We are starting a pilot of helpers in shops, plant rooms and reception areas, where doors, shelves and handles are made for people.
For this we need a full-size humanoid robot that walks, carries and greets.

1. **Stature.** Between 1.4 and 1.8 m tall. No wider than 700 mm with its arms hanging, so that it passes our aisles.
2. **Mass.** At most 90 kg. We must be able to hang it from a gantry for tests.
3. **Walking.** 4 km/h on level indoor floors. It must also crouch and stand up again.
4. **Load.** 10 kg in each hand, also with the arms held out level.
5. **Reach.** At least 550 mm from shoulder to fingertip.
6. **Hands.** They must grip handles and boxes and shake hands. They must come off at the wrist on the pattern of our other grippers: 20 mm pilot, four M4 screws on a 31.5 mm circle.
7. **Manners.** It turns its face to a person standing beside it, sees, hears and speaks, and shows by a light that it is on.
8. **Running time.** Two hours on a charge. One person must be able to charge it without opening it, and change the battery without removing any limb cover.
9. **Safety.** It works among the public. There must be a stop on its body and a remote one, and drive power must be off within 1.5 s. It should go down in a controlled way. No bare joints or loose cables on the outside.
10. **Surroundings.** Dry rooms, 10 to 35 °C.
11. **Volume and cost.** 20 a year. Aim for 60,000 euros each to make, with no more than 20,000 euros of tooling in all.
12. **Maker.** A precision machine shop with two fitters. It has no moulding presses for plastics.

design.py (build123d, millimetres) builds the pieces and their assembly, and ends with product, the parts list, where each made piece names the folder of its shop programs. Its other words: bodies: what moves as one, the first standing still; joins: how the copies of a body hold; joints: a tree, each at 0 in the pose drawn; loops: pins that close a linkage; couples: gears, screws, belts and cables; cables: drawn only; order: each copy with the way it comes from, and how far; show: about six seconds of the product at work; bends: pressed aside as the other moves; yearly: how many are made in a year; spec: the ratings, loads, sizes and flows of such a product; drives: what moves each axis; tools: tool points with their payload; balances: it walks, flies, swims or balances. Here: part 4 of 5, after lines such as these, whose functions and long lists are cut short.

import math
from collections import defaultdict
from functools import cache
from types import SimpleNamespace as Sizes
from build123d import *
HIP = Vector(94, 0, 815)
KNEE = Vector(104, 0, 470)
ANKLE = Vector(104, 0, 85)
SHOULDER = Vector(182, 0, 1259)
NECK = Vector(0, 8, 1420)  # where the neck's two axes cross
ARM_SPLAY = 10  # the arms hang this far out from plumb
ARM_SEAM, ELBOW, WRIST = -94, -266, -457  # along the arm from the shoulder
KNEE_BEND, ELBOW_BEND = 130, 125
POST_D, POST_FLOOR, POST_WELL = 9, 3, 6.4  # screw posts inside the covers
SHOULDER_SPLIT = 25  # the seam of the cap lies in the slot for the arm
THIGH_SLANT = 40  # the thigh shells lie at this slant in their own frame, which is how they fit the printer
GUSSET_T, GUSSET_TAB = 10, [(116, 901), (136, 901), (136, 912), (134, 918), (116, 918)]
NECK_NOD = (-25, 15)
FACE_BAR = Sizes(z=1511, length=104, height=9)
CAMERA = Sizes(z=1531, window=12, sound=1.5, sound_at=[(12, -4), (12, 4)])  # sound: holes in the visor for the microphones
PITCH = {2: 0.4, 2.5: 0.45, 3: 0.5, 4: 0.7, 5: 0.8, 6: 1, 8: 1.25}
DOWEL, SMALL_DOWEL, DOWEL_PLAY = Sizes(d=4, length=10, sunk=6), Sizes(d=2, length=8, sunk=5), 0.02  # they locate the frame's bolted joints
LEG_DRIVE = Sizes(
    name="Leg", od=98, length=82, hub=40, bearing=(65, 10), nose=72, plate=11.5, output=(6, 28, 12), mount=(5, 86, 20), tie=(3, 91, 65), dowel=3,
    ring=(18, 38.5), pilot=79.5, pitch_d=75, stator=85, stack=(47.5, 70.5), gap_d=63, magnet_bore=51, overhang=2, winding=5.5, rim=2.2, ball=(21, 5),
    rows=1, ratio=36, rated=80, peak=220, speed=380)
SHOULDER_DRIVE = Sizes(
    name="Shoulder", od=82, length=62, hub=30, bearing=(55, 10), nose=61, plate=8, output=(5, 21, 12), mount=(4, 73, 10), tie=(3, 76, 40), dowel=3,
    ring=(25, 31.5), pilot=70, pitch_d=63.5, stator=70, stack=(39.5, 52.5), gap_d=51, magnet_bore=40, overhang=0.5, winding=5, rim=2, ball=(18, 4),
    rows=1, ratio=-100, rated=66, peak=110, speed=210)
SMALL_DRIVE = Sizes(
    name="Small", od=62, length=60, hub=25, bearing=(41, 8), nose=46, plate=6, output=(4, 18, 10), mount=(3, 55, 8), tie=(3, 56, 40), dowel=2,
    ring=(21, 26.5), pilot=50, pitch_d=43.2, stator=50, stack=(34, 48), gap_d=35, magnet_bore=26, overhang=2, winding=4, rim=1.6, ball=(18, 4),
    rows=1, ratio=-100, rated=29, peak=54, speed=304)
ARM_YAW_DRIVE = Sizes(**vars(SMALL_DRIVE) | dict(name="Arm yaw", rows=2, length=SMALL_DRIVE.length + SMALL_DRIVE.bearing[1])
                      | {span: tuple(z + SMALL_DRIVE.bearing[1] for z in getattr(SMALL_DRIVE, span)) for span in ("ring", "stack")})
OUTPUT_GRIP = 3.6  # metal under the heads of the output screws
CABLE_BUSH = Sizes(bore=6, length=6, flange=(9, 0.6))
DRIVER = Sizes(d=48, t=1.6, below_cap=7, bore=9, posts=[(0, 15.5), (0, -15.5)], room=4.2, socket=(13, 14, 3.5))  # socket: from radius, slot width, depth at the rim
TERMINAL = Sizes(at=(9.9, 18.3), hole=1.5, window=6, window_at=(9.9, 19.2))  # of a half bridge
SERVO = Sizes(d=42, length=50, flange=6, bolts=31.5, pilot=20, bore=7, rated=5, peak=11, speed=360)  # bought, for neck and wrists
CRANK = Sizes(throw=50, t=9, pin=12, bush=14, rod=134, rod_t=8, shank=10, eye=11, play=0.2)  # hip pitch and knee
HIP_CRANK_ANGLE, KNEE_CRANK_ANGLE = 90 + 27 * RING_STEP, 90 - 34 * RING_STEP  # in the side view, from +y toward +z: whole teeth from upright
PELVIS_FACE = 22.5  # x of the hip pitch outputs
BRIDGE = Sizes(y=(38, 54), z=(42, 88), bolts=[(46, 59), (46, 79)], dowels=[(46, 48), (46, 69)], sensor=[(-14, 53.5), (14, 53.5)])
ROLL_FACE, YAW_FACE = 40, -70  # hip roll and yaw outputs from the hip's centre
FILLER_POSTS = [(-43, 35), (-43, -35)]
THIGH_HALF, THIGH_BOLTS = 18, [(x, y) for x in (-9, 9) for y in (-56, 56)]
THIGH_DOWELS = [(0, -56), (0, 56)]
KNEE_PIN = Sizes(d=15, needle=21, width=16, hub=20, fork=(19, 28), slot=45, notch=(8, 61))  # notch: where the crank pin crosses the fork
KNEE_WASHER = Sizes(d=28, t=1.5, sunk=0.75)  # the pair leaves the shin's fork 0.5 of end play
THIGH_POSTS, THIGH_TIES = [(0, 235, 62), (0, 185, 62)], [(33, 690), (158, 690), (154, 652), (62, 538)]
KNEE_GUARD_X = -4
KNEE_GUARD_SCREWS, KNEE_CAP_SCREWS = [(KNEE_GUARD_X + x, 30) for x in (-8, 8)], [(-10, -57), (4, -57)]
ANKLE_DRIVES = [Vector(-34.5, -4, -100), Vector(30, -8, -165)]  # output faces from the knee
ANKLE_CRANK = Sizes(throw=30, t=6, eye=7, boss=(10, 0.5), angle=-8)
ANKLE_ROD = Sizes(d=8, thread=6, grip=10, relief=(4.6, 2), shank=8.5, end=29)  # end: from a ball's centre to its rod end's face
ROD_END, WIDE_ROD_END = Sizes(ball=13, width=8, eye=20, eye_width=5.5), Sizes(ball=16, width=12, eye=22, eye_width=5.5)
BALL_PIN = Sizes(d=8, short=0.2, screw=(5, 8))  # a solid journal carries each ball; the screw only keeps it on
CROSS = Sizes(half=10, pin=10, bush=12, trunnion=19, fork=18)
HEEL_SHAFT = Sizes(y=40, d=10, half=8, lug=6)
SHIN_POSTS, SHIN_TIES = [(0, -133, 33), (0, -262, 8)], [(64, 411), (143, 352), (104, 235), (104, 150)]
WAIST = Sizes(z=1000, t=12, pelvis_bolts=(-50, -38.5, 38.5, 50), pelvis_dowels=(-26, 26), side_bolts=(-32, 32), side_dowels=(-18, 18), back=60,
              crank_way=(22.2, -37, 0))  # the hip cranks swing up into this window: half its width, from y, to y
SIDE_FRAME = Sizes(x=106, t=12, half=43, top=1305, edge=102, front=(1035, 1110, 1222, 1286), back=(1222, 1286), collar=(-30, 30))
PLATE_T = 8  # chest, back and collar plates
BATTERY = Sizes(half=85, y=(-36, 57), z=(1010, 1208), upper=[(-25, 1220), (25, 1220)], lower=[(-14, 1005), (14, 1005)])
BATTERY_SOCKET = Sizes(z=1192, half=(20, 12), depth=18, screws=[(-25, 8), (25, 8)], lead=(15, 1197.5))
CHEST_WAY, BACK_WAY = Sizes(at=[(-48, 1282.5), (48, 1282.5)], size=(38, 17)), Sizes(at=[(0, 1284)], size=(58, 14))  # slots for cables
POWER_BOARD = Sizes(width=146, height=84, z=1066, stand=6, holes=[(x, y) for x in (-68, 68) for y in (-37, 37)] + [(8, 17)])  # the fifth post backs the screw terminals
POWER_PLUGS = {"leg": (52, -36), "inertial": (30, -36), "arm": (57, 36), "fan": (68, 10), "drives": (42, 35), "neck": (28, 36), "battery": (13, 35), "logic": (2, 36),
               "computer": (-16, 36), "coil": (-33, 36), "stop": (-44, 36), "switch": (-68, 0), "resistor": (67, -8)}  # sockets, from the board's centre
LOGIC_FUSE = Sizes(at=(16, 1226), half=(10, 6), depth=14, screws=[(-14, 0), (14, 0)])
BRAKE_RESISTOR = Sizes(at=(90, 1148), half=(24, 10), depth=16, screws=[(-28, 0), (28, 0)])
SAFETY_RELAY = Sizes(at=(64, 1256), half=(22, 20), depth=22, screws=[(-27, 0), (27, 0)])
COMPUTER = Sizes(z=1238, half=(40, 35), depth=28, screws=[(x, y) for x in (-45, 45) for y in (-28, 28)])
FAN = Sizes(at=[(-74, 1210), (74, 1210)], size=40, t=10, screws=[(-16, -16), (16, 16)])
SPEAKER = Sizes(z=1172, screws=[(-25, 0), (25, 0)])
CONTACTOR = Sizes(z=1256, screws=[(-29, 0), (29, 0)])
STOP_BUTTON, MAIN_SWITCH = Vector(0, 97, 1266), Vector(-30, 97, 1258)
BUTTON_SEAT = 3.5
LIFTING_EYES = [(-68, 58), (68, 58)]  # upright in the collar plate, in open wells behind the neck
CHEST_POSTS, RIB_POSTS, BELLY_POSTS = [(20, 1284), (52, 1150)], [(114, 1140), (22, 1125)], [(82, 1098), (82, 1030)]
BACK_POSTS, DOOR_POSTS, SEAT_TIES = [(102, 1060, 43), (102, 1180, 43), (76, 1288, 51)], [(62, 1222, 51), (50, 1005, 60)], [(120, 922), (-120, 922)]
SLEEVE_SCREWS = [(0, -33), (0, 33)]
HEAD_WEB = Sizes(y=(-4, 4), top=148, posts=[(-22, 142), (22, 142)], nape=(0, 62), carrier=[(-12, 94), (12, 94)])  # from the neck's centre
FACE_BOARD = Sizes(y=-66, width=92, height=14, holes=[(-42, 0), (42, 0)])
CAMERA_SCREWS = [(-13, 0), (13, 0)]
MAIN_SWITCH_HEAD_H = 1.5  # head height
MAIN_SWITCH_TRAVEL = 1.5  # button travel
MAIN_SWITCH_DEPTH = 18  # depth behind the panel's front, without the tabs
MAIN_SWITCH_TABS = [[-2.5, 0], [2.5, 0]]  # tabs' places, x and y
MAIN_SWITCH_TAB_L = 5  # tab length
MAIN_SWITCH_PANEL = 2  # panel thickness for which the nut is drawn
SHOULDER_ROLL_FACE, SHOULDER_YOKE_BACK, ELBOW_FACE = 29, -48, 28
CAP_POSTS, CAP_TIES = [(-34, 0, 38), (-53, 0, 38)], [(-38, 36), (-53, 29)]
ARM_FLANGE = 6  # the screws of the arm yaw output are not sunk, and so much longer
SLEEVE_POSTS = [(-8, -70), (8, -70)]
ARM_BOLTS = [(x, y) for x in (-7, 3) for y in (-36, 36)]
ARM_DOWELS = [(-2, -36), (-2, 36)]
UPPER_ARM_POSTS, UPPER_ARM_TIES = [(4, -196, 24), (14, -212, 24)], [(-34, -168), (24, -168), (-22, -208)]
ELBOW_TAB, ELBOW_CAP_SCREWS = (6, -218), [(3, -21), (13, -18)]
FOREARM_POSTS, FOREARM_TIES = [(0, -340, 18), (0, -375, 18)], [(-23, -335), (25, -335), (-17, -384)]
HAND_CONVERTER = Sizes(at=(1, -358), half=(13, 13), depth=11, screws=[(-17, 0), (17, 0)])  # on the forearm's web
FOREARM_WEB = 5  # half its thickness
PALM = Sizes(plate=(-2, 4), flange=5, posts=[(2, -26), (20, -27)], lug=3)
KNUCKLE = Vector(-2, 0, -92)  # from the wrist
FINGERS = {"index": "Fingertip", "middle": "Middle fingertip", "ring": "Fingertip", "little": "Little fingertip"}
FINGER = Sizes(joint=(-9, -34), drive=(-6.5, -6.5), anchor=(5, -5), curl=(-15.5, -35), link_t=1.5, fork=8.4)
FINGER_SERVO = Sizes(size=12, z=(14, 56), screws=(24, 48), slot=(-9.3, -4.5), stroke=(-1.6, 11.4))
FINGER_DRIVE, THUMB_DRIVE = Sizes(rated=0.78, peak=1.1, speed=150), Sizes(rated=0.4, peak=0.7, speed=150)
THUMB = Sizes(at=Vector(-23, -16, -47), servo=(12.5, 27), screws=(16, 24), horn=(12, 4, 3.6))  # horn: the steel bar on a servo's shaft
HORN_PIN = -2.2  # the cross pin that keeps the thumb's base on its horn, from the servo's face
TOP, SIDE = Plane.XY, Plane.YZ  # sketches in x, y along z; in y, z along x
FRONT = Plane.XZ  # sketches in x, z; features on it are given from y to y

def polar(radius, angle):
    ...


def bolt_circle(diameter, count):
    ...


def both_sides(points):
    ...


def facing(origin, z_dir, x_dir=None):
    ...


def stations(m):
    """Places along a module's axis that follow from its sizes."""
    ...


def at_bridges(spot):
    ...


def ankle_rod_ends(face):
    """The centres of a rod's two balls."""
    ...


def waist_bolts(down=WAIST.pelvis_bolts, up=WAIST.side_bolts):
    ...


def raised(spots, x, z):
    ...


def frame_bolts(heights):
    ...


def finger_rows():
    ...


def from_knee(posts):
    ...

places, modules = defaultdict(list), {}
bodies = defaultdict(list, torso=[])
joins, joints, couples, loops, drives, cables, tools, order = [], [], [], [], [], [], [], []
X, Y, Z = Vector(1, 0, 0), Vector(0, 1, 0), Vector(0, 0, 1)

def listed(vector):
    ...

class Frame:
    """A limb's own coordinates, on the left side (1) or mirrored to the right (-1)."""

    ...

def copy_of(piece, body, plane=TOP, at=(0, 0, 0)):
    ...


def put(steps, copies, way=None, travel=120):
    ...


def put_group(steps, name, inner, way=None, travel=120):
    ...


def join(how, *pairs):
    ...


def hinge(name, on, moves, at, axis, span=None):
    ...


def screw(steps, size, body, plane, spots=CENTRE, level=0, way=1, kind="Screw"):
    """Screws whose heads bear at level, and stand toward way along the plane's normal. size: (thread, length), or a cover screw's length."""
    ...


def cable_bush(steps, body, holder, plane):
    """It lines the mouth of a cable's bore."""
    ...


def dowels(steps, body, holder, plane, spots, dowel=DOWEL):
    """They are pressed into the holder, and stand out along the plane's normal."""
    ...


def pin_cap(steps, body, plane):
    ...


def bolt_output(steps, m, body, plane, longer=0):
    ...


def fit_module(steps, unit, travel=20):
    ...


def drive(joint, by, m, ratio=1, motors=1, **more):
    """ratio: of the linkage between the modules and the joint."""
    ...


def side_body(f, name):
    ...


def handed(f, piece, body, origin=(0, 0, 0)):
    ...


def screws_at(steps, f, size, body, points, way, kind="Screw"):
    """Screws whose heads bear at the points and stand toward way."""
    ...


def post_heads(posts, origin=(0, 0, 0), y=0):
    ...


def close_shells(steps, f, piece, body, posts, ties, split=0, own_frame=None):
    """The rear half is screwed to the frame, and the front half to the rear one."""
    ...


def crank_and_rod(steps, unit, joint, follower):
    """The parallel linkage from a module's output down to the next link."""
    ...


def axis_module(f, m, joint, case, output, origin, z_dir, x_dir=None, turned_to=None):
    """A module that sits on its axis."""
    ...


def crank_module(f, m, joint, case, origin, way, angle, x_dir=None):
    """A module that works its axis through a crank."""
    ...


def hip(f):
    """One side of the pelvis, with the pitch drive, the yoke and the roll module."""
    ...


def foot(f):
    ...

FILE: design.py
def ankle_rod(steps, f, name, face, unit):
    """A push rod with two ball ends, from a crank to the heel shaft."""
    body, out, inner = side_body(f, f"{name} ankle rod"), X * math.copysign(1, face.X), []
    ends = ankle_rod_ends(face)
    top, bottom = (f.point(p) for p in ends)
    down = (bottom - top).normalized()
    put(inner, copy_of(f"{name.title()} ankle rod", body, Plane(origin=top + down * ANKLE_ROD.end, z_dir=down)))
    put(inner, copy_of("Rod lock nut", body, Plane(origin=bottom - down * ANKLE_ROD.end, x_dir=X.cross(down), z_dir=-down)), down, 15)
    for piece, centre, way, holder in (("Rod end", top, down, unit.output), ("Wide rod end", bottom, -down, side_body(f, "foot"))):
        eye = copy_of(piece, body, Plane(origin=centre, x_dir=X.cross(way), z_dir=way))
        put(inner, [eye, copy_of(f"{piece} ball", holder, facing(centre, (1, 0, 0)))], -way, 15)
    put_group(steps, body, inner, f.way(out), 40)
    screws_at(steps, f, BALL_PIN.screw, unit.output, [ends[0] + out * ROD_END.width / 2], out, "Button screw")
    screws_at(steps, f, BALL_PIN.screw, side_body(f, "foot"), [ends[1] + out * WIDE_ROD_END.width / 2], out, "Button screw")
    joints.append({"name": body, "type": "ball", "on": unit.output, "moves": body, "at": listed(top), "axis": [1, 0, 0]})
    loops.append({"between": [body, side_body(f, "foot")], "at": listed(bottom), "type": "ball"})


def lower_leg(f):
    m, steps = SMALL_DRIVE, []
    shin, cross, pitch, roll = (side_body(f, n) for n in ("shin", "ankle cross", "ankle pitch", "ankle roll"))
    f.hinge(pitch, shin, cross, ANKLE, -X, (-45, 30))
    f.hinge(roll, cross, side_body(f, "foot"), ANKLE, -Y, (-20, 20))
    frame, units = put(steps, handed(f, "shin frame", shin, KNEE)), {}
    lever_seat = f.shared(facing(KNEE + Vector(-KNEE_PIN.fork[1], *polar(CRANK.throw, KNEE_CRANK_ANGLE)), (-1, 0, 0)))
    join("press", (put(steps, copy_of("Crank pin", shin, lever_seat), f.way(-X), 70), frame))
    for name, face in zip(("upper", "lower"), ANKLE_DRIVES):
        unit = units[name] = crank_module(f, m, f"{name} ankle", shin, KNEE + face, -math.copysign(1, face.X), ANKLE_CRANK.angle, (0, 1, 0))
        fit_module(steps, unit, 50)
        put(steps, copy_of("Ankle crank", unit.output, unit.turned), -unit.plane.z_dir, 10)
        bolt_output(steps, m, unit.output, unit.turned)
    join("glue", (put(steps, copy_of("Ankle gusset", shin, facing(f.point(ANKLE + Y), (0, -1, 0))), -Z, 40), frame))
    put_group(steps, side_body(f, "foot"), foot(f), -Z, 60)
    join("press", (put(steps, copy_of("Ankle pin", shin, f.shared(facing(ANKLE + X * CROSS.fork, (1, 0, 0)))), f.way(X), 45), frame))
    pin_cap(steps, shin, f.shared(facing(ANKLE - X * CROSS.fork, (-1, 0, 0))))
    for (name, unit), face in zip(units.items(), ANKLE_DRIVES):
        ankle_rod(steps, f, name, face, unit)
    # As on all parallel ankles, the controller narrows the roll toward both ends of the pitch
    # It holds each rod to the 1.8 kN that the peak gives with the foot level; the longer rod buckles at 5.2
    # Both modules work both axes; each is listed under one, with the torques and speed of the level foot
    drive(pitch, units["upper"].by, m, HEEL_SHAFT.y / ANKLE_CRANK.throw, 2, **{"with": roll})
    drive(roll, units["lower"].by, m, (HEEL_SHAFT.half + WIDE_ROD_END.width / 2) / ANKLE_CRANK.throw, 2, **{"with": pitch})
    return steps, frame


def leg(f):
    m, steps, head_steps = LEG_DRIVE, [], []
    bracket, thigh, shin, knee = (side_body(f, n) for n in ("hip bracket", "thigh", "shin", "knee"))
    top = HIP + Z * YAW_FACE
    f.hinge(side_body(f, "hip yaw"), bracket, thigh, top, Z, (-45, 45))
    f.hinge(knee, thigh, shin, KNEE, X, (0, KNEE_BEND))
    frame = put(steps, copy_of("Thigh frame", thigh, f.shared(Plane(KNEE))))
    dowels(steps, thigh, frame, f.shared(Plane((KNEE.X, 0, top.Z - m.plate))), THIGH_DOWELS)
    unit = crank_module(f, m, "knee", thigh, KNEE + Vector(THIGH_HALF, 0, CRANK.rod), -1, KNEE_CRANK_ANGLE)
    fit_module(steps, unit, 50)
    for way in (1, -1):
        cheek = f.shared(facing(KNEE + X * way * (THIGH_HALF - KNEE_WASHER.sunk), (way, 0, 0)))
        join("press", (put(steps, copy_of("Knee needle bearing", thigh, cheek, (0, 0, -KNEE_PIN.width)), cheek.z_dir, 20), frame))
        join("glue", (put(steps, copy_of("Knee thrust washer", thigh, cheek), cheek.z_dir, 10), frame))
    shin_steps, shin_frame = lower_leg(f)
    put_group(steps, shin, shin_steps, -Z, 60)
    join("press", (put(steps, copy_of("Knee pin", shin, f.shared(facing(KNEE - X * KNEE_PIN.fork[1], (-1, 0, 0)))), f.way(-X), 65), shin_frame))
    pin_cap(steps, shin, f.shared(facing(KNEE + X * KNEE_PIN.fork[1], (1, 0, 0))))
    crank_and_rod(steps, unit, knee, shin)
    put(head_steps, copy_of("Thigh head", thigh, f.shared(Plane(top))))
    fit_module(head_steps, yaw := axis_module(f, m, "hip yaw", thigh, bracket, top, (0, 0, -1), (0, 1, 0)))
    put_group(steps, f"{thigh} head", head_steps, Z, 90)
    screws_at(steps, f, (6, 16), thigh, [Vector(KNEE.X + x, y, top.Z - 6.5) for x, y in THIGH_BOLTS], Z)
    cable_bush(steps, bracket, put(steps, copy_of("Hip bracket", bracket, f.handed(HIP)), Z, 10), f.handed(top + Z * CABLE_BUSH.length))
    bolt_output(steps, m, bracket, yaw.plane)
    put_group(order, side_body(f, "leg"), steps, Y)
    bolt_output(order, m, bracket, modules[side_body(f, "hip roll")].plane)


def leg_covers(f):
    yoke, thigh, shin = (side_body(f, n) for n in ("hip yoke", "thigh", "shin"))
    put(order, handed(f, "hip filler front", yoke, HIP), -Y, 140)
    put(order, handed(f, "hip filler rear", yoke, HIP), Y)
    screws_at(order, f, 22, yoke, post_heads(FILLER_POSTS, HIP, ROLL_FACE), Y)
    put(order, copy_of("Knee guard", thigh, f.handed(KNEE + X * KNEE_GUARD_X)), -Y)
    screws_at(order, f, (3, 10), thigh, [KNEE + Vector(x, -KNEE_PIN.hub - POST_FLOOR, z) for x, z in KNEE_GUARD_SCREWS], -Y)
    close_shells(order, f, "thigh shell", thigh, from_knee(THIGH_POSTS), THIGH_TIES, own_frame=Frame(f.side, Rot(-THIGH_SLANT, 0, 0)))
    close_shells(order, f, "shin shell", shin, from_knee(SHIN_POSTS), SHIN_TIES)
    put(order, handed(f, "knee cap", shin), -Y)
    screws_at(order, f, 16, shin, [KNEE + Vector(x, 8 - KNEE_PIN.hub, z) for x, z in KNEE_CAP_SCREWS], Y)


def servo(steps, f, joint, case, output, plane, grip=5):
    """A bought hollow servo, screwed on from behind. Gives the plane of its output flange."""
    place = f.shared(plane)
    parts = put(steps, [copy_of("Hollow servo case", case, place), copy_of("Hollow servo output", output, place)], place.z_dir, 5)
    screw(steps, (4, grip + 6 - grip % 2), case, place, bolt_circle(SERVO.bolts, 4), -grip, -1)
    drive(joint, parts, SERVO)
    return place.offset(SERVO.length)


def cross_pin(f, size, body, centre):
    return copy_of(f"Dowel {size[0]}x{size[1]}", body, f.shared(facing(centre - Y * size[1] / 2, (0, 1, 0))))


def finger(steps, f, name, y):
    """A screw servo pulls the first phalanx; a crossed link curls the tip."""
    hand, joint, inner, root = side_body(f, "hand"), side_body(f, f"{name} finger"), [], KNUCKLE + Y * y
    tip, link, rod = (f"{joint} {n}" for n in ("tip", "link", "rod"))
    middle, pulled, anchor, curl = (root + Vector(x, 0, z) for x, z in (FINGER.joint, FINGER.drive, FINGER.anchor, FINGER.curl))
    f.hinge(joint, hand, joint, root, Y, (-15, 75))
    f.hinge(tip, joint, tip, middle, Y)
    f.hinge(link, hand, link, anchor, Y)
    joints.append({"name": rod, "type": "slide", "on": hand, "moves": rod, "at": listed(f.point(pulled + Z * 22)), "axis": listed(f.way(Z)), "range": list(FINGER_SERVO.stroke)})
    loops.append({"between": [link, tip], "at": listed(f.point(curl)), "axis": [0, 1, 0]})
    loops.append({"between": [rod, joint], "at": listed(f.point(pulled)), "axis": [0, 1, 0], "type": "slot", "along": listed(f.way(X))})
    place = f.shared(Plane(root))
    end = put(inner, copy_of(FINGERS[name], tip, f.shared(Plane(middle))))
    put(inner, copy_of("Finger link", link, f.shared(Plane(origin=anchor - Y * FINGER.link_t / 2, x_dir=curl - anchor, z_dir=Y))), f.way(Z), 15)
    join("glue", (put(inner, cross_pin(f, (2, 8), tip, curl), Y, 15), end))
    phalanx = put(inner, copy_of("Finger phalanx", joint, place), f.way((anchor - curl).normalized()), 50)
    join("glue", (put(inner, cross_pin(f, (2, 14), joint, middle), Y, 20), phalanx))
    parts = put(inner, [copy_of("Finger servo case", hand, place), copy_of("Finger servo rod", rod, place)], f.way(Z), 15)
    join("glue", (put(inner, cross_pin(f, (2, 14), joint, pulled), Y, 20), phalanx))
    put_group(steps, joint, inner, f.way(-X), 40)
    screws_at(steps, f, (2, 8), hand, [Vector(PALM.plate[1] - 0.5, y, KNUCKLE.Z + z) for z in FINGER_SERVO.screws], X)
    drive(joint, parts, FINGER_DRIVE)


def thumb(steps, f):
    hand, swing, bend = (side_body(f, n) for n in ("hand", "thumb swing", "thumb bend"))
    base_body, body, place, inner = side_body(f, "thumb base"), side_body(f, "thumb"), f.shared(Plane(THUMB.at)), []
    f.hinge(swing, hand, base_body, THUMB.at + Z * THUMB.servo[0], Z, (0, 90))
    f.hinge(bend, base_body, body, THUMB.at, -Y, (-70, 20))
    across = f.shared(facing(THUMB.at + Y * 7, (0, 1, 0)))
    base = put(inner, handed(f, "thumb base", base_body, THUMB.at))
    bender = put(inner, [copy_of("Thumb bend servo case", base_body, across), copy_of("Thumb bend servo shaft", body, across)], -Y, 30)
    digit = handed(f, "thumb", body, THUMB.at)
    swinger = put(inner, [copy_of("Thumb swing servo case", hand, place), copy_of("Thumb swing servo shaft", base_body, place, (0, 0, THUMB.servo[0]))], f.way(Z), 10)
    pin = copy_of("Dowel 2x8", base_body, f.shared(facing(THUMB.at + Vector(-4, 0, THUMB.servo[0] + HORN_PIN), (1, 0, 0))))
    join("press", (put(inner, pin, f.way(-X), 12), base))
    join("glue", (bender[0], base), (swinger[1], base))
    put_group(steps, body, inner, f.way(-X), 40)
    screws_at(steps, f, (2, 8), hand, [Vector(PALM.plate[1] - 0.5, THUMB.at.Y, THUMB.at.Z + z) for z in THUMB.screws], X)
    drive(swing, swinger, THUMB_DRIVE)
    drive(bend, bender, THUMB_DRIVE)
    return digit


def hand(steps, f, flange):
    body = side_body(f, "hand")
    palm = put(steps, handed(f, "palm frame", body), f.way(-Z), 10)
    screw(steps, (4, 10), body, flange, bolt_circle(SERVO.bolts, 4), PALM.flange)
    for name, y in zip(FINGERS, finger_rows()):
        finger(steps, f, name, y)
    join("press", (put(steps, cross_pin(f, (4, 80), body, KNUCKLE), Y, 90), palm))
    for way in (1, -1):
        anchor = KNUCKLE + Vector(FINGER.anchor[0], way * 24, FINGER.anchor[1])
        join("press", (put(steps, cross_pin(f, (2, 32), body, anchor), Y * way, 40), palm))
    digit = thumb(steps, f)
    put(steps, handed(f, "hand back plate", body), f.way(X), 40)
    put(steps, handed(f, "palm cover", body), f.way(-X), 40)
    screws_at(steps, f, 16, body, [Vector(PALM.plate[0] - POST_FLOOR, *p) for p in PALM.posts], -X)
    put(steps, digit, -Y, 40)
    screws_at(steps, f, (2, 6), side_body(f, "thumb"), [THUMB.at], -Y)
    tools.append({"on": palm, "at": listed(f.point((PALM.plate[0], 0, -60))), "payload_kg": 10})


def arm_frame(side, along=0):
    return Frame(side, Pos(SHOULDER) * Rot(0, -ARM_SPLAY, 0) * Pos(0, 0, along))


def shoulder(f):
    """A side frame of the torso with the pitch module and its yoke."""
    steps, yoke, face = [], side_body(f, "shoulder yoke"), Vector(SIDE_FRAME.x, 0, SHOULDER.Z)
    f.hinge(side_body(f, "shoulder pitch"), "torso", yoke, face, -X, (-60, 170))
    frame = put(steps, copy_of("Side frame", "torso", f.shared(Plane(face))))
    dowels(steps, "torso", frame, f.shared(facing((SIDE_FRAME.x - SIDE_FRAME.t / 2, 0, WAIST.z + WAIST.t), (0, 0, -1))), [(0, y) for y in WAIST.side_dowels])
    fit_module(steps, unit := axis_module(f, SHOULDER_DRIVE, "shoulder pitch", "torso", yoke, face, (-1, 0, 0), (0, 1, 0)))
    carrier = put(steps, copy_of("Shoulder yoke", yoke, f.shared(facing(SHOULDER, (0, 1, 0)))), f.way(X), 10)
    cable_bush(steps, yoke, carrier, f.shared(facing(SHOULDER + X * SHOULDER_YOKE_BACK, (1, 0, 0))))
    bolt_output(steps, unit.m, yoke, unit.plane)
    return steps


def arm(side):
    f, m, steps, head_steps = arm_frame(side), SMALL_DRIVE, [], []
    yoke, bracket, upper, fore, wrist = (side_body(f, n) for n in ("shoulder yoke", "shoulder bracket", "upper arm", "forearm", "wrist"))
    seam, elbow = Z * ARM_SEAM, Z * ELBOW
    f.hinge(side_body(f, "shoulder roll"), yoke, bracket, (0, 0, 0), -Y, (-10 - ARM_SPLAY, 120 - ARM_SPLAY))
    f.hinge(side_body(f, "arm yaw"), bracket, upper, seam, Z, (-90, 90))
    f.hinge(side_body(f, "elbow"), upper, fore, elbow, -X, (0, ELBOW_BEND))
    f.hinge(wrist, fore, side_body(f, "hand"), Z * WRIST, Z, (-90, 90))
    dowels(steps, upper, put(steps, handed(f, "upper arm frame", upper)), f.shared(Plane(seam - Z * m.plate)), ARM_DOWELS, SMALL_DOWEL)
    fit_module(steps, unit := axis_module(f, m, "elbow", upper, fore, elbow + X * ELBOW_FACE, (-1, 0, 0)), 40)
    put(steps, handed(f, "elbow guard", upper), f.way(-X), 80)
    screws_at(steps, f, (3, 10), upper, [Vector(ELBOW_TAB[0], -2 - POST_FLOOR, ELBOW_TAB[1])], -Y)
    cable_bush(steps, fore, put(steps, handed(f, "forearm frame", fore), f.way(X), 50), f.shared(facing(elbow + X * (ELBOW_FACE + 7), (1, 0, 0))))
    bolt_output(steps, m, fore, unit.plane)
    put(steps, handed(f, "elbow cap", fore), f.way(X), 20)
    screws_at(steps, f, (2, 8), fore, [elbow + Vector(ELBOW_FACE + 9.1, *p) for p in ELBOW_CAP_SCREWS], X)
    mount_unit(steps, "Hand converter", f.shared(facing((FOREARM_WEB, *HAND_CONVERTER.at), (1, 0, 0))), (0, 0), HAND_CONVERTER.screws, body=fore)
    hand(steps, arm_frame(side, WRIST), servo(steps, f, wrist, fore, side_body(f, "hand"), facing(Z * (WRIST + SERVO.length), (0, 0, -1))))
    put(head_steps, copy_of("Arm head", upper, f.shared(Plane(seam))))
    fit_module(head_steps, yaw := axis_module(f, ARM_YAW_DRIVE, "arm yaw", upper, bracket, seam, (0, 0, -1), (0, 1, 0)))
    put_group(steps, f"{upper} head", head_steps, f.way(Z), 70)
    screws_at(steps, f, (3, 10), upper, [seam + Vector(x, y, -3.5) for x, y in ARM_BOLTS], Z)
    cable_bush(steps, bracket, put(steps, copy_of("Shoulder bracket", bracket, f.handed()), f.way(Z), 10), f.handed(seam + Z * (OUTPUT_GRIP + ARM_FLANGE)))
    bolt_output(steps, m, bracket, yaw.plane, ARM_FLANGE)
    level = Frame(side).shared(facing(SHOULDER + Y * SHOULDER_ROLL_FACE, (0, -1, 0)))
    fit_module(steps, roll := axis_module(f, SHOULDER_DRIVE, "shoulder roll", bracket, yoke, Y * SHOULDER_ROLL_FACE, (0, -1, 0), (0, 0, 1), level))
    put_group(order, side_body(f, "arm"), steps, -Y, 150)
    bolt_output(order, roll.m, yoke, level)
    close_shells(order, Frame(side, Pos(SHOULDER)), "shoulder cap", yoke, CAP_POSTS, CAP_TIES, SHOULDER_SPLIT)
    put(order, handed(f, "arm sleeve front", bracket), -Y)
    put(order, handed(f, "arm sleeve rear", bracket), Y)
    screws_at(order, f, 19, bracket, post_heads(SLEEVE_POSTS, y=SHOULDER_ROLL_FACE), Y)
    close_shells(order, f, "upper arm shell", upper, UPPER_ARM_POSTS, UPPER_ARM_TIES)
    close_shells(order, f, "forearm shell", fore, FOREARM_POSTS, FOREARM_TIES)


def mount_unit(steps, piece, plane, at, spots, size=(3, 8), level=2, body="torso"):
    put(steps, copy_of(piece, body, plane, (*at, 0)), plane.z_dir, 20)
    screw(steps, size, body, plane, raised(spots, *at), level)


def edge_guards(steps, piece, holder, plane, way):
    for at in way.at:
        join("glue", (put(steps, copy_of(piece, "torso", plane, (*at, 0)), plane.z_dir, 12), holder))


def torso():
    f, sides, (down, up) = Frame(), (Frame(1), Frame(-1)), waist_bolts()
    front, back = FRONT.offset(SIDE_FRAME.half + PLATE_T), FRONT.offset(-SIDE_FRAME.half)
    put(order, copy_of("Pelvis bridge", "torso", TOP.offset(HIP.Z)))
    for side in sides:
        put_group(order, side_body(side, "hip"), hip(side), side.way(X), 60)
        screws_at(order, side, (6, 20), "torso", [Vector(PELVIS_FACE + LEG_DRIVE.plate, y, HIP.Z + z) for y, z in BRIDGE.bolts], X)
    mount_unit(order, "Inertial unit", facing((0, BRIDGE.y[1], HIP.Z + BRIDGE.sensor[0][1]), (0, 1, 0)), (0, 0), [(x, 0) for x, z in BRIDGE.sensor])
    frame, tray, rear = [], [], []
    put(frame, copy_of("Waist plate", "torso", TOP.offset(WAIST.z)))
    for side in sides:
        put_group(frame, side_body(side, "shoulder"), shoulder(side), Z)
    screw(frame, (6, 20), "torso", TOP.offset(WAIST.z), up, 0, -1)
    put_group(order, "torso frame", frame, Z)
    screw(order, (6, 12), "torso", TOP.offset(WAIST.z), down, 3.5)
    chest = put(tray, copy_of("Chest frame", "torso", front.offset(-PLATE_T)))
    edge_guards(tray, "Chest edge guard", chest, front.offset(-PLATE_T), CHEST_WAY)
    cable_bush(tray, "torso", chest, Plane(front.location * Pos(*BATTERY_SOCKET.lead)))
    mount_unit(tray, "Battery socket", facing((0, -SIDE_FRAME.half, 0), (0, 1, 0), (-1, 0, 0)), (0, BATTERY_SOCKET.z), BATTERY_SOCKET.screws)
    mount_unit(tray, "Logic fuse", facing((LOGIC_FUSE.at[0], -SIDE_FRAME.half, LOGIC_FUSE.at[1]), (0, 1, 0)), (0, 0), LOGIC_FUSE.screws)
    mount_unit(tray, "Brake resistor", facing(front.from_local_coords(BRAKE_RESISTOR.at), (0, -1, 0), (0, 0, 1)), (0, 0), BRAKE_RESISTOR.screws)
    spots = raised(POWER_BOARD.holes, 0, POWER_BOARD.z)
    put(tray, [copy_of("Board spacer", "torso", front, (*p, 0)) for p in spots], -Y, 10)
    mount_unit(tray, "Power board", front.offset(POWER_BOARD.stand), (0, POWER_BOARD.z), POWER_BOARD.holes, (3, 14), DRIVER.t)
    mount_unit(tray, "Computer", front, (0, COMPUTER.z), COMPUTER.screws)
    mount_unit(tray, "Speaker", front, (0, SPEAKER.z), SPEAKER.screws)
    for at in FAN.at:
        mount_unit(tray, "Fan", front, at, FAN.screws, (3, 14), FAN.t)
    put_group(order, "board tray", tray, -Y)
    screw(order, (4, 16), "torso", front, frame_bolts(SIDE_FRAME.front))
    edge_guards(rear, "Back edge guard", put(rear, copy_of("Back frame", "torso", back.offset(-PLATE_T))), back.offset(-PLATE_T), BACK_WAY)
    mount_unit(rear, "Contactor", back, (0, CONTACTOR.z), CONTACTOR.screws, (4, 10))
    mount_unit(rear, "Safety relay", facing((SAFETY_RELAY.at[0], SIDE_FRAME.half + PLATE_T, SAFETY_RELAY.at[1]), (0, 1, 0)), (0, 0), SAFETY_RELAY.screws)
    put_group(order, "back frame", rear, Y)
    screw(order, (4, 16), "torso", back, frame_bolts(SIDE_FRAME.back), -PLATE_T, -1)
    neck(f)


def neck(f):
    steps, deck = [], SIDE_FRAME.top + PLATE_T
    hinge("neck yaw", "torso", "neck", (0, NECK.Y, deck + SERVO.length), Z, (-90, 90))
    hinge("neck pitch", "neck", "head", NECK, X, NECK_NOD)
    cable_bush(steps, "torso", put(steps, copy_of("Collar plate", "torso", TOP.offset(deck))), facing((0, NECK.Y, SIDE_FRAME.top), (0, 0, -1)))
    flange = servo(steps, f, "neck yaw", "torso", "neck", Plane((0, NECK.Y, deck)), PLATE_T)
    bracket = put(steps, copy_of("Neck bracket", "neck", Plane(NECK)), Z, 10)
    for mouth in (flange.offset(5), facing(NECK - X * (SERVO.length / 2 + 5), (-1, 0, 0))):
        cable_bush(steps, "neck", bracket, mouth)
    screw(steps, (4, 10), "neck", flange, bolt_circle(SERVO.bolts, 4), 5)
    flange = servo(steps, f, "neck pitch", "neck", "head", facing(NECK - X * SERVO.length / 2, (1, 0, 0)))
    cable_bush(steps, "head", put(steps, copy_of("Head bracket", "head", Plane(NECK)), X, 10), flange.offset(5))
    screw(steps, (4, 10), "head", flange, bolt_circle(SERVO.bolts, 4), 5)
    put_group(order, "neck", steps, Z)
    screw(order, (4, 16), "torso", TOP.offset(deck), frame_bolts(SIDE_FRAME.collar))
    put(order, copy_of("Neck sleeve", "torso", Plane(NECK)), Z, 270)
    screw(order, (3, 10), "torso", TOP.offset(deck), raised(SLEEVE_SCREWS, 0, NECK.Y), POST_FLOOR)


def head():
    f, sensors, face, web = Frame(), [], [], NECK.Y + HEAD_WEB.y[1]
    seat_plane = FRONT.offset(-FACE_BOARD.y)
    put(sensors, copy_of("Sensor carrier", "head"))
    mount_unit(sensors, "Face light board", seat_plane, (0, FACE_BAR.z), FACE_BOARD.holes, 9.5, DRIVER.t, "head")
    mount_unit(sensors, "Camera", seat_plane, (0, CAMERA.z), CAMERA_SCREWS, 9.5, body="head")
    put_group(order, "head sensors", sensors, -Y)
    screws_at(order, f, 16, "head", [Vector(x, web, NECK.Z + z) for x, z in HEAD_WEB.carrier], Y)
    crown, visor = put(face, copy_of("Crown", "head")), put(face, copy_of("Visor", "head"), -Y)
    panes = put(face, [copy_of("Face light guide", "head"), copy_of("Camera window", "head")], -Y, 40)
    join("glue", (visor, crown), *((pane, visor) for pane in panes))
    put_group(order, "face", face, -Y)
    put(order, copy_of("Rear head shell", "head"), Y)
    screws_at(order, f, 19, "head", post_heads(HEAD_WEB.posts, Z * NECK.Z, web), Y)
    screws_at(order, f, (3, 10), "head", post_heads([HEAD_WEB.nape], Z * NECK.Z, web), Y)


def torso_covers():
    f, chest = Frame(), []
    plate, guide = put(chest, copy_of("Chest plate", "torso")), put(chest, copy_of("Chest light guide", "torso"), -Y, 20)
    join("glue", (guide, plate), (put(chest, copy_of("Chest LED strip", "torso"), Y, 20), guide), (put(chest, copy_of("Chest trim", "torso"), -Z, 20), plate))
    belly_carrier = put(order, copy_of("Belly carrier", "torso"), -Y)
    put(order, copy_of("Rib panel", "torso"), -Y)
    put_group(order, "chest", chest, -Y)
    screws_at(order, f, 16, "torso", [Vector(x, -SIDE_FRAME.half, z) for x, z in both_sides(CHEST_POSTS + RIB_POSTS + BELLY_POSTS)], Y)
    seat_carrier = put(order, copy_of("Seat carrier", "torso"), Y)
    screws_at(order, f, 9.5, "torso", post_heads(SEAT_TIES), Y)
    middle = FRONT.offset(-GUSSET_T / 2)
    gussets = [copy_of("Crotch gusset", "torso", middle), *(copy_of("Hip gusset", "torso", Plane(Rot(0, 0, turn) * middle.location)) for turn in (0, 180))]
    join("glue", (put(order, gussets[0], Y), "Pelvis plate-1"), *((gusset, seat_carrier) for gusset in put(order, gussets[1:], -Y)))
    join("glue", (put(order, copy_of("Belly cover", "torso"), -Y), belly_carrier), (put(order, copy_of("Seat cover", "torso"), Y), seat_carrier))
    put(back := [], copy_of("Back cover", "torso"))
    button, switch = facing(STOP_BUTTON, (0, 1, 0)), facing(MAIN_SWITCH, (0, 1, 0))
    put(back, copy_of("Stop button", "torso", button), Y, 40)
    put(back, copy_of("Stop button nut", "torso", button), -Y, 40)
    put(back, [copy_of("Main switch body", "torso", switch), copy_of("Main switch button", "main switch", switch)], Y, 40)
    joints.append({"name": "main switch", "type": "slide", "on": "torso", "moves": "main switch", "at": listed(MAIN_SWITCH + Y * MAIN_SWITCH_HEAD_H),
                   "axis": [0, -1, 0], "range": [0, MAIN_SWITCH_TRAVEL]})
    put(back, copy_of("Main switch nut", "torso", switch.offset(MAIN_SWITCH_PANEL - BUTTON_SEAT)), -Y, 40)
    put_group(order, "back", back, Y)
    screws_at(order, f, (3, 10), "torso", post_heads(both_sides(BACK_POSTS)), Y)
    put(order, [copy_of("Lifting eye", "torso", facing((*spot, SIDE_FRAME.top + PLATE_T), (0, 0, 1))) for spot in LIFTING_EYES], Z, 40)
    put(order, copy_of("Battery", "torso"), Y, 160)
    screws_at(order, f, (4, 10), "torso", post_heads(BATTERY.upper, y=SIDE_FRAME.half + PLATE_T) + post_heads(BATTERY.lower, y=WAIST.back), Y)
    put(order, copy_of("Battery door", "torso"), Y)
    screws_at(order, f, (3, 10), "torso", post_heads(both_sides(DOOR_POSTS)), Y)


torso()
for hand_side in (1, -1):
    leg(Frame(hand_side))
    leg_covers(Frame(hand_side))
    arm(hand_side)
head()
torso_covers()


# ================================================================ cables
MAIN_LEAD, LEG_HARNESS, ARM_HARNESS, THIN_HARNESS, SERVO_LEAD = 5.5, 3, 2.2, 1.6, 1  # the harnesses by their thickness where they lie flat
BUNDLE = {LEG_HARNESS: 5.2, ARM_HARNESS: 4.2, THIN_HARNESS: 3}  # round: two PTFE cores of 2.5, 2 or 1.3 and three of 0.9
MOTOR_LEAD = 1.2


def waypoints(*stretches):
    spots = [spot for stretch in stretches for spot in stretch]
    ways = [(b - a).normalized() for (_, a), (_, b) in zip(spots, spots[1:])]
    headings = [(a + b).normalized() for a, b in zip([ways[0], *ways], [*ways, ways[-1]])]
    return [[body, listed(p), listed(way)] for (body, p), way in zip(spots, headings)]


def cable(d, *stretches, finish="black rubber"):
    cables.append({"d": d, "finish": finish, "through": waypoints(*stretches)})


def through_joint(d, before, bore, after):
    """One harness, whose loose cores are gathered into a round bundle in a module's bore."""
    way, enters, leaves = waypoints(before, bore, after), len(before), len(before) + len(bore)
    for size, part in ((d, way[:enters + 1]), (BUNDLE[d], way[enters:leaves]), (d, way[leaves - 1:])):
        cables.append({"d": size, "finish": "black rubber", "through": part})


def twin(d, across, *stretches):
    """Two single wires side by side."""
    for way, finish in ((1, "red rubber"), (-1, "black rubber")):
        cable(d, [(body, point + across * way * d / 2) for stretch in stretches for body, point in stretch], finish=finish)


def along(f, body, *points):
    return [(body if body in bodies else side_body(f, body), f.point(p)) for p in points]


def out_of(f, joint, way):
    """A harness leaves one of a module's two sockets."""
    unit = modules[side_body(f, joint)]
    return [(unit.case, unit.plane.from_local_coords((way * radius, 0, unit.m.length - 1.9))) for radius in (DRIVER.d / 2 - 5, DRIVER.d / 2 - 1)]


def into(f, joint, way):
    return out_of(f, joint, way)[::-1]


def power_plug(name, side=1):
    """A cable leaves a socket on the power board's upper or lower edge."""
    x, z = POWER_PLUGS[name]
    y = -(SIDE_FRAME.half + PLATE_T + POWER_BOARD.stand + DRIVER.t + 3)
    return [("torso", Vector(side * x, y, POWER_BOARD.z + z + math.copysign(lead, z))) for lead in (0, 10)]

def leg_harness(f):
    cable(LEG_HARNESS, power_plug("leg", f.side), along(f, "torso", (60, -64, 1004), (85, -57, 992), (103, -44, 989), (109, -20, 989), (107, -3, 982)), into(f, "hip pitch", 1))
    cable(LEG_HARNESS, out_of(f, "hip pitch", -1), along(f, "torso", (107, -4, 915), (107, -22, 904), (92, -36, 899), (60, -38, 895), (42, -42, 876)),
          along(f, "hip yoke", (42, -47, 840), (62, -47, 806), (78, -46, 783), (91, -42, 780)), into(f, "hip roll", -1))
    through_joint(LEG_HARNESS,
                  out_of(f, "hip roll", 1) + along(f, "hip yoke", (97, -43, 849), (111, -46, 850), (127, -46, 828))
                  + along(f, "hip bracket", (120, -45, 788), (104, -44.3, 777), (97, -41.2, 766.2), (94, -30, 762), (94, -12, 762.5), (94, -3.6, 759)),
                  along(f, "hip bracket", (94, 0, 750), (94, 0, 744), (94, 0, 676), (94, 0, 670)),
                  along(f, "thigh", (93.6, 0, 664), (89, -1.5, 658.6), (79, -9, 657), (76, -25, 658), (85, -36, 660), (93, -32, 664)) + into(f, "hip yaw", -1))
    cable(LEG_HARNESS, out_of(f, "hip yaw", 1), along(f, "thigh", (91, 35, 662), (78, 38, 658), (58, 24, 659), (44, 7, 660), (41.5, 0, 651)), into(f, "knee", 1))
    cable(ARM_HARNESS, out_of(f, "knee", -1), along(f, "thigh", (42, 0, 552), (48, -4, 530), (58, -20, 505), (55, -9, 482)),
          along(f, "shin", (66, -7, 464), (62, -8, 440), (73, -23, 422), (87, -33, 406), (106, -37, 401), (122, -42, 392), (128, -41, 378), (128, -34, 371)), into(f, "upper ankle", -1))
    cable(ARM_HARNESS, out_of(f, "upper ankle", 1), along(f, "shin", (128, 29, 369), (126, 38, 353), (114, 39, 322), (90, 38, 307), (77.5, 27, 305)), into(f, "lower ankle", 1))


def arm_harness(side):
    f, a, h = Frame(side), arm_frame(side), arm_frame(side, WRIST)
    e, z = arm_frame(side, ELBOW), SHOULDER.Z
    cable(ARM_HARNESS, power_plug("arm", side), along(f, "torso", (43, -58, 1150), (51, -59, 1200), (54, -59, 1262), (57, -55, 1281), (54, -42, 1285), (42, -38, 1275), (43, -33, 1262)),
          into(f, "shoulder pitch", -1))
    through_joint(ARM_HARNESS,
                  out_of(f, "shoulder pitch", 1) + along(f, "torso", (43, 31, z), (35, 33, z), (29, 25, z), (29, 10, z), (36, 1, z)),
                  along(f, "torso", (46, 0, z), (52, 0, z)) + along(f, "shoulder yoke", (120, 0, z), (126, 0, z)),
                  along(f, "shoulder yoke", (131, -0.3, z), (136.4, -3.6, z), (138, -14, z), (138, -32, z - 4), (150, -41, z + 6))
                  + along(a, "shoulder bracket", (-15, -39, 31), (-4, -34, 33)) + into(f, "shoulder roll", 1))
    through_joint(ARM_HARNESS,
                  out_of(f, "shoulder roll", -1) + along(a, "shoulder bracket", (0, -32, -39), (0, -27, -44), (0, -12, -44), (0, 11, -44), (0, 18.6, -48), (0, 17, -60), (0, 4, -72), (0, 0.3, -80)),
                  along(a, "shoulder bracket", (0, 0, -86), (0, 0, -92), (0, 0, -151), (0, 0, -157)),
                  along(a, "upper arm", (0.2, 0, -162), (4, -1.5, -168.5), (13, -9, -170), (16, -22, -168), (10, -30, -165), (2, -29, -161)) + into(f, "arm yaw", -1))
    cable(ARM_HARNESS, out_of(f, "arm yaw", 1), along(a, "upper arm", (-3, 29, -162), (-12, 29, -167), (-20, 18, -180), (-28, 7, -197), (-30, 2, -215), (-30, 1, -233)), into(f, "elbow", 1))
    top, foot = (HAND_CONVERTER.at[1] - ELBOW + way * HAND_CONVERTER.half[0] for way in (1, -1))
    through_joint(THIN_HARNESS,
                  out_of(f, "elbow", -1) + along(e, "upper arm", (-31.5, 1, -26.5), (-33.6, 5, -27), (-33.6, 11.5, -22), (-33.8, 11, -12), (-34.2, 4.4, -3.7), (-32.7, 1.7, -1.4), (-29, 0.5, -0.4)),
                  along(e, "forearm", (-22, 0, 0), (-16, 0, 0), (22, 0, 0), (28, 0, 0)),
                  along(e, "forearm", (32, 0, -0.2), (36.2, 0, -2.4), (37.5, -1, -9), (37, -4, -21), (32.5, -6, -30), (27, -7, -43), (15, -8, -61), (12, -7, top)))
    cable(THIN_HARNESS, along(e, "forearm", (12, -7, foot), (10, -5, -116), (3, 0, -125), (0, 0, -135), (0, 0, -143)))
    cable(THIN_HARNESS, along(h, "forearm", (0, 0, SERVO.length - 4)), along(h, "hand", (0, 0, -6), (-1, 0, -11), (-5, 0, -14)))
    top, (index, middle, third, little) = KNUCKLE.Z + FINGER_SERVO.z[1], finger_rows()
    for way in ([(-8, -14, -15), (-8, -27, -25), (-8, index, top)], [(-9, -6, -22), (-8, middle + 3, top)], [(-9, 9, -21), (-8, third, top)],
                [(-8, 16, -16), (-8, 28, -25), (-8, little, top)], [(-11, -8, -14), (-14, THUMB.at.Y, THUMB.at.Z + THUMB.servo[1])]):
        cable(SERVO_LEAD, along(h, "hand", (-5, 0, -14), *way))
    # The bend servo's lead is tied along the thumb's base, and leaves it near the swing axis in a slack loop
    twin(SERVO_LEAD, X, along(h, "hand", (-5, 0, -14), (-14, -3, -14), (-23, -6, -18), (-26, -6.5, -27)),
         along(h, "thumb base", (-16, -5, -35.5), (-16.5, 2, -37.5), (-19, 11, -37), (-22, 16, -39), (-23, 17, -43), (-23, 15, -46), (-23, 11, -47)))


def torso_harness():
    f, (x, y, z), socket = Frame(), NECK, BATTERY_SOCKET.z + BATTERY_SOCKET.half[1]

    def torso_way(*points):
        return along(f, "torso", *points)

    def down_the_tray(depth):
        return torso_way((-34 - depth, -36, 1286), (-36 - depth, -52, 1286), (-45, -62 - depth, 1274), (-45, -62 - depth, 1200), (-36, -62 - depth, 1150))

    cable(MAIN_LEAD, torso_way((-12, -39.5, socket), (-12, -39, 1218), (-12, -34, 1236), (-12, -22, 1250), (-12, -4, CONTACTOR.z)), finish="red rubber")
    cable(MAIN_LEAD, torso_way((12, -4, CONTACTOR.z), (14, -20, 1261), (26, -32, 1278), (39, -47, 1285), (46, -63, 1277), (47, -68, 1255), (46, -68, 1200), (36, -66, 1150)),
          power_plug("drives")[::-1], finish="red rubber")
    cable(MAIN_LEAD, torso_way(*((BATTERY_SOCKET.lead[0], depth, BATTERY_SOCKET.lead[1]) for depth in (-SIDE_FRAME.half, -53, -63)), (15, -76, 1192), (15, -81, 1178), (14, -76, 1150), (13, -65, 1126)),
          power_plug("battery")[::-1])
    for tab, _ in MAIN_SWITCH_TABS:
        run = torso_way((-28, 65, 1262), (-16, 57, 1282), (-14, 42, 1286)) + down_the_tray(7) + torso_way((-45, -72, 1115), (-55, -71, 1086)) + power_plug("switch")[:1]
        cable(SERVO_LEAD, torso_way(MAIN_SWITCH + Vector(tab, -MAIN_SWITCH_DEPTH - MAIN_SWITCH_TAB_L, 0)), [(body, p + X * math.copysign(SERVO_LEAD / 2, tab)) for body, p in run])
    low, high = (LOGIC_FUSE.at[1] + way * LOGIC_FUSE.half[1] for way in (-1, 1))
    cable(THIN_HARNESS, torso_way((10, -39.5, socket), (10, -39, low)), finish="red rubber")
    cable(THIN_HARNESS, torso_way((22, -37, high), (25, -37, 1250), (38, -38, 1270), (48, -43, 1278), (52, -56, 1277.5), (53, -70, 1262), (51, -72, 1200), (43, -72, 1155), (22, -74, 1136), (6, -69, 1124)),
          power_plug("logic")[::-1], finish="red rubber")
    for height in (STOP_BUTTON.Z - 3.5, STOP_BUTTON.Z + 3.5):  # a pair for each of the stop button's contacts
        twin(SERVO_LEAD, Z, torso_way((0, STOP_BUTTON.Y - 30, height), (1.5, 61.5, height), (7, 59, height), (20, 60, height), (SAFETY_RELAY.at[0] - SAFETY_RELAY.half[0], 62, height)))
    cable(ARM_HARNESS, torso_way((48, 60, SAFETY_RELAY.at[1] + SAFETY_RELAY.half[1]), (40, 59, 1284), (20, 56, 1285), (6, 48, 1285), (-3, 36, 1286)), down_the_tray(0), power_plug("stop")[::-1])
    twin(THIN_HARNESS, Y, torso_way((BRAKE_RESISTOR.at[0] - BRAKE_RESISTOR.half[1], -60, 1132), (74, -62, 1122), (74.5, -65, 1098), (77, -65, 1072), (74, -64, 1061)), power_plug("resistor")[:1])
    twin(THIN_HARNESS, X, torso_way((-22, 20, CONTACTOR.z), (-28, 20, CONTACTOR.z), (-33, 12, 1266)), down_the_tray(4), power_plug("coil")[::-1])
    cable(LEG_HARNESS, power_plug("computer"), torso_way((-14, -72, 1140), (-16, -74, 1180), (-16, -68, COMPUTER.z - COMPUTER.half[1])))
    cable(THIN_HARNESS, power_plug("inertial"), torso_way((34, -64, 1007), (50, -58, 997), (85, -49, 997), (106, -39, 997), (109, 0, 997), (106, 39, 997), (85, 49, 997),
                                                          (50, 57, 994), (18, 61, 978), (2, 60, 940), (0, 60, HIP.Z + BRIDGE.sensor[0][1] + 12)))
    for side in (1, -1):
        twin(SERVO_LEAD, X, power_plug("fan", side), torso_way((side * 65, -63, 1108), (side * 68, -58, 1150), (side * FAN.at[1][0], -56, FAN.at[1][1] - FAN.size / 2)))
    twin(SERVO_LEAD, X, torso_way((8, -60, COMPUTER.z - COMPUTER.half[1]), (8, -60, SPEAKER.z + 20)))
    twin(SERVO_LEAD, X, torso_way((0, -64, COMPUTER.z + COMPUTER.half[1]), (0, -68, 1284), (0, -79, 1289)))

    def through_the_neck(shift):
        return (torso_way((30, -20 + shift, 1288), (6, y - 3 + shift, 1292), (x, y + shift, 1304), (x, y + shift, 1316)),
                along(f, "neck", (x, y + shift, 1358), (x, y + shift, 1368), (-6, -2, 1382 + shift), (-26, -17, 1393 + shift), (-38, -8, 1408 + shift), (-37, 5, 1418 + shift), (-27, y, z + shift), (-20, y, z + shift)),
                along(f, "head", (20, y, z + shift), (28, y, z + shift), (36 - shift, y, 1427), (34, shift, 1446), (20, -12 + shift, 1475)))

    rise, neck_way, head_way = through_the_neck(1.2)
    cable(THIN_HARNESS, power_plug("neck"), torso_way((30, -68, 1117), (38, -76, 1140), (44, -76, 1200), (48, -75, 1262), (52, -60, 1286), (47, -42, 1289)), rise)
    cable(THIN_HARNESS, rise[-1:], neck_way)
    twin(SERVO_LEAD, (X + Y).normalized(), neck_way[-1:], head_way, along(f, "head", (3, -32, 1501), (0, -52, FACE_BAR.z), (0, FACE_BOARD.y, FACE_BAR.z)))
    cable(THIN_HARNESS, torso_way((32, -60, COMPUTER.z + COMPUTER.half[1]), (32, -56, 1282), (32, -45, 1285)), *through_the_neck(-1.2),
          along(f, "head", (1, -20, 1500), (0, -30, 1524), (0, -50, CAMERA.z), (0, FACE_BOARD.y, CAMERA.z)))


def motor_leads(unit):
    """From the end winding to the driver's three terminals."""
    m, z = unit.m, stations(unit.m)
    for x, y in at_bridges(TERMINAL.at):
        out, under = (m.gap_d / 2 + 1.3) / math.hypot(x, y), z.board - 1
        way = [(x * out, y * out, under), (x, y, z.board - MOTOR_LEAD / 2)] if out > 1 else [(x, y, under), (x, y, z.board + DRIVER.t)]
        cable(MOTOR_LEAD, [(unit.case, unit.plane.from_local_coords(p)) for p in way], finish="copper")


torso_harness()
for module in modules.values():
    motor_leads(module)
for hand_side in (1, -1):
    leg_harness(Frame(hand_side))
    arm_harness(hand_side)


def pose(hand, **angles):
    return {f"{hand} {joint.replace('_', ' ')}": angle for joint, angle in angles.items()}


def stride(leg_side, arm_side, lift):
    return (pose(leg_side, hip_pitch=34 * lift, knee=56 * lift, ankle_pitch=20 * lift, hip_roll=4 * lift, ankle_roll=-4 * lift, hip_yaw=10 * lift)
            | pose(arm_side, shoulder_pitch=25 * lift, elbow=45 * lift))


def grip(hand, angle):
    return {f"{hand} {name} finger": angle for name in FINGERS} | pose(hand, thumb_bend=-angle, thumb_swing=angle)


show = [
    {"move": stride("left", "right", 1), "light": True, "seconds": 0.6},
    {"move": stride("left", "right", 0), "seconds": 0.5},
    {"move": stride("right", "left", 1), "seconds": 0.6},
    {"move": stride("right", "left", 0), "seconds": 0.5},
    {"move": pose("left", shoulder_roll=65, arm_yaw=80, elbow=105, wrist=-70) | {"neck yaw": 30}, "seconds": 1.2},
    {"move": pose("left", elbow=65), "seconds": 0.55},
    {"move": pose("left", elbow=105), "seconds": 0.55},
    {"move": pose("left", shoulder_roll=0, arm_yaw=0, elbow=0, wrist=0) | pose("right", shoulder_pitch=35, shoulder_roll=4, arm_yaw=-15, elbow=55, wrist=15)
     | {"neck yaw": -15, "neck pitch": 12}, "seconds": 1.2},
    {"move": grip("right", 35) | pose("right", elbow=70), "seconds": 0.5},
    {"move": grip("right", 0) | pose("right", shoulder_pitch=0, shoulder_roll=0, arm_yaw=0, elbow=0, wrist=0) | {"neck yaw": 0, "neck pitch": 0}, "seconds": 0.8},
]


# ================================================================ materials and bought parts
AL7075, AL6061 = "aluminium 7075-T6", "aluminium 6061-T6"
ALLOY_STEEL, C45, CASE_STEEL = "alloy steel 42CrMo4", "steel C45", "case-hardening steel 16MnCr5"
BLACK_ANODISED, GRAPHITE, BLACK = "#1c1d20 anodised", "#2b323a paint", "#0e0f11 paint"
BLACKENED, DYED, CYAN = "blackened steel", "#1b1d20 plastic", "#45e6f2 plastic"
BALL_END = "female rod end M6, bore 8, ball 13 x 8, tilts 13 degrees"
WIDE_BALL_END = "wide-angle female rod end M6, bore 8, ball 16 x 12, tilts 28 degrees"
HOLLOW_SERVO = "hollow servo actuator 42 x 50 with 100 to 1 gear, driver and absolute encoder, 48 V, 5 N m"
SCREW_SERVO = "micro linear servo actuator with self-locking lead screw and position encoder, stroke 13, 12 V, 120 N"
SWING_SERVO = "flat micro bus servo with encoder, steel gears, 12 V, 0.7 N m"
BEND_SERVO = "in-line micro bus servo with encoder, steel gears, 12 V, 0.7 N m"
STOP_SWITCH = "emergency stop button, low mushroom head 30, M16, 2 NC"
ON_SWITCH = "panel push button 12 mm, latching, flush, 2 A"
LEG_MOTOR = "frameless servo motor kit 85 x 23, potted, thermistor, 48 V, 2300 rpm, 2.4 N m"
SHOULDER_MOTOR = "frameless servo motor kit 70 x 13, potted, thermistor, 48 V, 3500 rpm, 0.95 N m"
SMALL_MOTOR = "frameless servo motor kit 50 x 14, potted, thermistor, 48 V, 5100 rpm, 0.42 N m"
LEG_BEARING = "crossed roller bearing 40 x 65 x 10, sealed, 10.6 kN"
SHOULDER_BEARING = "crossed roller bearing 30 x 55 x 10, sealed, 8.36 kN"
SMALL_BEARING = "crossed roller bearing 25 x 41 x 8, sealed, 3.83 kN"
# The strain wave sets are ordered with their own flange, hub and bore; teeth and ratings are those of sizes 25 and 17
SHOULDER_REDUCER = "strain wave reducer, hollow cup set 25, 100 to 1, with output hub"
SMALL_REDUCER = "strain wave reducer, hollow cup set 17, 100 to 1, with output hub"


def made(material, finish, **more):
    return {"material": material, "finish": finish} | more


def bought(name, material, finish, grams, threads=()):
    return {"bought": name, "material": material, "finish": finish, "grams": grams} | ({"threads": list(threads)} if threads else {})


def threads_at(thread, spots, a, b, plane=TOP, male=False):
    ends = [[listed(plane.from_local_coords((u, v, level))) for level in (a, b)] for u, v in spots]
    return [{"male": male, "d": thread, "pitch": PITCH[thread], "from": start, "to": end} for start, end in ends]


def output_threads(m):
    return threads_at(m.output[0], bolt_circle(m.output[1], 6), 0, m.output[2] - OUTPUT_GRIP + 1.6)


def copies(piece, shape):
    return [place * shape for place in places[piece]]


pieces = {
    "Leg nose": made(AL7075, BLACK_ANODISED),
    "Leg motor housing": made(AL7075, BLACK_ANODISED),
    "Leg cap": made(AL7075, BLACK_ANODISED),
    "Leg rotor shaft": made(CASE_STEEL, "steel"),
    "Leg rotor bell": made(C45, "steel"),
    "Leg cable tube": made("stainless steel 304", "steel"),
    "Leg stator": bought(LEG_MOTOR, "laminated silicon steel and copper", "copper", 464),
    "Leg rotor": bought(LEG_MOTOR, "steel ring with neodymium magnets", "nickel", 191),
    "Leg output bearing outer ring": bought(LEG_BEARING, "bearing steel", "ground steel", 93),
    "Leg output bearing inner ring": bought(LEG_BEARING, "bearing steel", "ground steel", 67),
    "Shoulder nose": made(AL7075, BLACK_ANODISED),
    "Shoulder motor housing": made(AL7075, BLACK_ANODISED),
    "Shoulder cap": made(AL7075, BLACK_ANODISED),
    "Shoulder rotor shaft": made(ALLOY_STEEL, "steel"),
    "Shoulder rotor bell": made(C45, "steel"),
    "Shoulder cable tube": made("stainless steel 304", "steel"),
    "Shoulder stator": bought(SHOULDER_MOTOR, "laminated silicon steel and copper", "copper", 232),
    "Shoulder rotor": bought(SHOULDER_MOTOR, "steel ring with neodymium magnets", "nickel", 72),
    "Shoulder output bearing outer ring": bought(SHOULDER_BEARING, "bearing steel", "ground steel", 72),
    "Shoulder output bearing inner ring": bought(SHOULDER_BEARING, "bearing steel", "ground steel", 48),
    "Shoulder circular spline": bought(SHOULDER_REDUCER, "cast iron", "grey steel", 70),
    "Shoulder flexspline": bought(SHOULDER_REDUCER, "alloy steel", "bright steel", 105, output_threads(SHOULDER_DRIVE)),
    "Shoulder wave generator": bought(SHOULDER_REDUCER, "bearing steel", "bright steel", 115),
    "Small nose": made(AL7075, BLACK_ANODISED),
    "Small motor housing": made(AL7075, BLACK_ANODISED),
    "Small cap": made(AL7075, BLACK_ANODISED),
    "Small rotor shaft": made(ALLOY_STEEL, "steel"),
    "Small rotor bell": made(C45, "steel"),
    "Small cable tube": made("stainless steel 304", "steel"),
    "Small stator": bought(SMALL_MOTOR, "laminated silicon steel and copper", "copper", 113),
    "Small rotor": bought(SMALL_MOTOR, "steel ring with neodymium magnets", "nickel", 49),
    "Small output bearing outer ring": bought(SMALL_BEARING, "bearing steel", "ground steel", 28),
    "Small output bearing inner ring": bought(SMALL_BEARING, "bearing steel", "ground steel", 22),
    "Small circular spline": bought(SMALL_REDUCER, "cast iron", "grey steel", 38),
    "Small flexspline": bought(SMALL_REDUCER, "alloy steel", "bright steel", 58, output_threads(SMALL_DRIVE)),
    "Small wave generator": bought(SMALL_REDUCER, "bearing steel", "bright steel", 48),
    "Arm yaw nose": made(AL7075, BLACK_ANODISED),
    "Arm yaw cable tube": made("stainless steel 304", "steel"),
    "Arm yaw flexspline": bought(SMALL_REDUCER, "alloy steel", "bright steel", 86, output_threads(ARM_YAW_DRIVE)),
    "Leg outer shim": bought("shim ring 60 x 65 x 0.2, from a set in steps of 0.02", "steel", "steel", 0.8),
    "Leg inner shim": bought("shim ring 40 x 45 x 0.2, from a set in steps of 0.02", "steel", "steel", 0.5),
    "Shoulder outer shim": bought("shim ring 50 x 55 x 0.2, from a set in steps of 0.02", "steel", "steel", 0.6),
    "Shoulder inner shim": bought("shim ring 30 x 35 x 0.2, from a set in steps of 0.02", "steel", "steel", 0.4),
    "Small outer shim": bought("shim ring 36 x 41 x 0.2, from a set in steps of 0.02", "steel", "steel", 0.5),
    "Small inner shim": bought("shim ring 25 x 30 x 0.2, from a set in steps of 0.02", "steel", "steel", 0.3),
    "Large rotor bearing outer ring": bought("ball bearing 6801-2RS, 12 x 21 x 5", "bearing steel", "steel", 4),
    "Large rotor bearing inner ring": bought("ball bearing 6801-2RS, 12 x 21 x 5", "bearing steel", "steel", 2),
    "Large lip seal": bought("shaft seal 14 x 21 x 3", "rubber NBR", "black rubber", 1),
    "Small rotor bearing outer ring": bought("ball bearing 6701-2RS, 12 x 18 x 4", "bearing steel", "steel", 2),
    "Small rotor bearing inner ring": bought("ball bearing 6701-2RS, 12 x 18 x 4", "bearing steel", "steel", 1),
    "Small lip seal": bought("shaft seal 14 x 18 x 3", "rubber NBR", "black rubber", 1),
    "Motor encoder ring": bought("encoder ring magnet 21 x 26 x 1.5, 20 poles", "neodymium", "nickel", 2.1),
    "Output encoder ring": bought("absolute encoder ring magnet 8 x 17 x 1.5, 2 poles on its face, magnetised to a sine", "bonded neodymium", "nickel", 1.6),
    "Driver board": made("FR4", "green"),
    "Ring gear": made(ALLOY_STEEL, "steel"),
    "Output carrier": made(ALLOY_STEEL, "steel"),
    "Fast carrier": made(ALLOY_STEEL, "steel"),
    "Seal sleeve": made(ALLOY_STEEL, "steel"),
    "Carrier thrust washer": bought("hardened thrust washer 18 x 54 x 0.4", "spring steel", "ground steel", 6.4),
    "Bulkhead thrust washer": bought("hardened thrust washer 23 x 72 x 0.4", "spring steel", "ground steel", 11.5),
    "Slow sun": made(CASE_STEEL, "steel"),
    "Slow planet pin": bought("hardened dowel pin 8 m6 x 16, steel, ISO 8734", "hardened steel, 60 HRC", "ground steel", 6.3),
    "Slow planet": made(CASE_STEEL, "steel"),
    "Slow planet bearing": bought("needle bearing 8 x 12 x 10", "steel", "steel", 3),
    "Fast planet pin": bought("hardened dowel pin 5 m6 x 10, steel, ISO 8734", "hardened steel, 60 HRC", "ground steel", 1.5),
    "Fast planet": made(CASE_STEEL, "steel"),
    "Fast planet bearing": bought("PTFE lined steel bush 5 x 7 x 5", "steel", "steel", 0.7),
    "Thigh frame": made(AL7075, BLACK_ANODISED),
    "Neck bracket": made(AL7075, BLACK_ANODISED),
    "Head bracket": made(AL7075, BLACK_ANODISED),
    "Arm head": made(AL7075, BLACK_ANODISED),
    "Chest frame": made(AL6061, BLACK_ANODISED),
    "Pelvis plate": made(C45, BLACKENED),
    "Pelvis bridge": made(C45, BLACKENED),
    "Hip keeper": made(C45, BLACKENED),
    "Waist plate": made(C45, BLACKENED),
    "Side frame": made(C45, BLACKENED),
    "Back frame": made(C45, BLACKENED),
    "Collar plate": made(C45, BLACKENED),
    "Hip bracket": made(C45, BLACKENED),
    "Thigh head": made(C45, BLACKENED),
    "Shoulder yoke": made(C45, BLACKENED),
    "Shoulder bracket": made(C45, BLACKENED),
    "Left hip yoke": made(C45, BLACKENED),
    "Right hip yoke": made(C45, BLACKENED),
    "Left shin frame": made(AL7075, BLACK_ANODISED),
    "Right shin frame": made(AL7075, BLACK_ANODISED),
    "Left foot plate": made(AL7075, BLACK_ANODISED),
    "Right foot plate": made(AL7075, BLACK_ANODISED),
    "Left upper arm frame": made(AL7075, BLACK_ANODISED),
    "Right upper arm frame": made(AL7075, BLACK_ANODISED),
    "Left forearm frame": made(AL7075, BLACK_ANODISED),
    "Right forearm frame": made(AL7075, BLACK_ANODISED),
    "Left palm frame": made(AL7075, BLACK_ANODISED),
    "Right palm frame": made(AL7075, BLACK_ANODISED),
    "Crank": made(ALLOY_STEEL, BLACKENED),
    "Link rod": made(ALLOY_STEEL, BLACKENED),
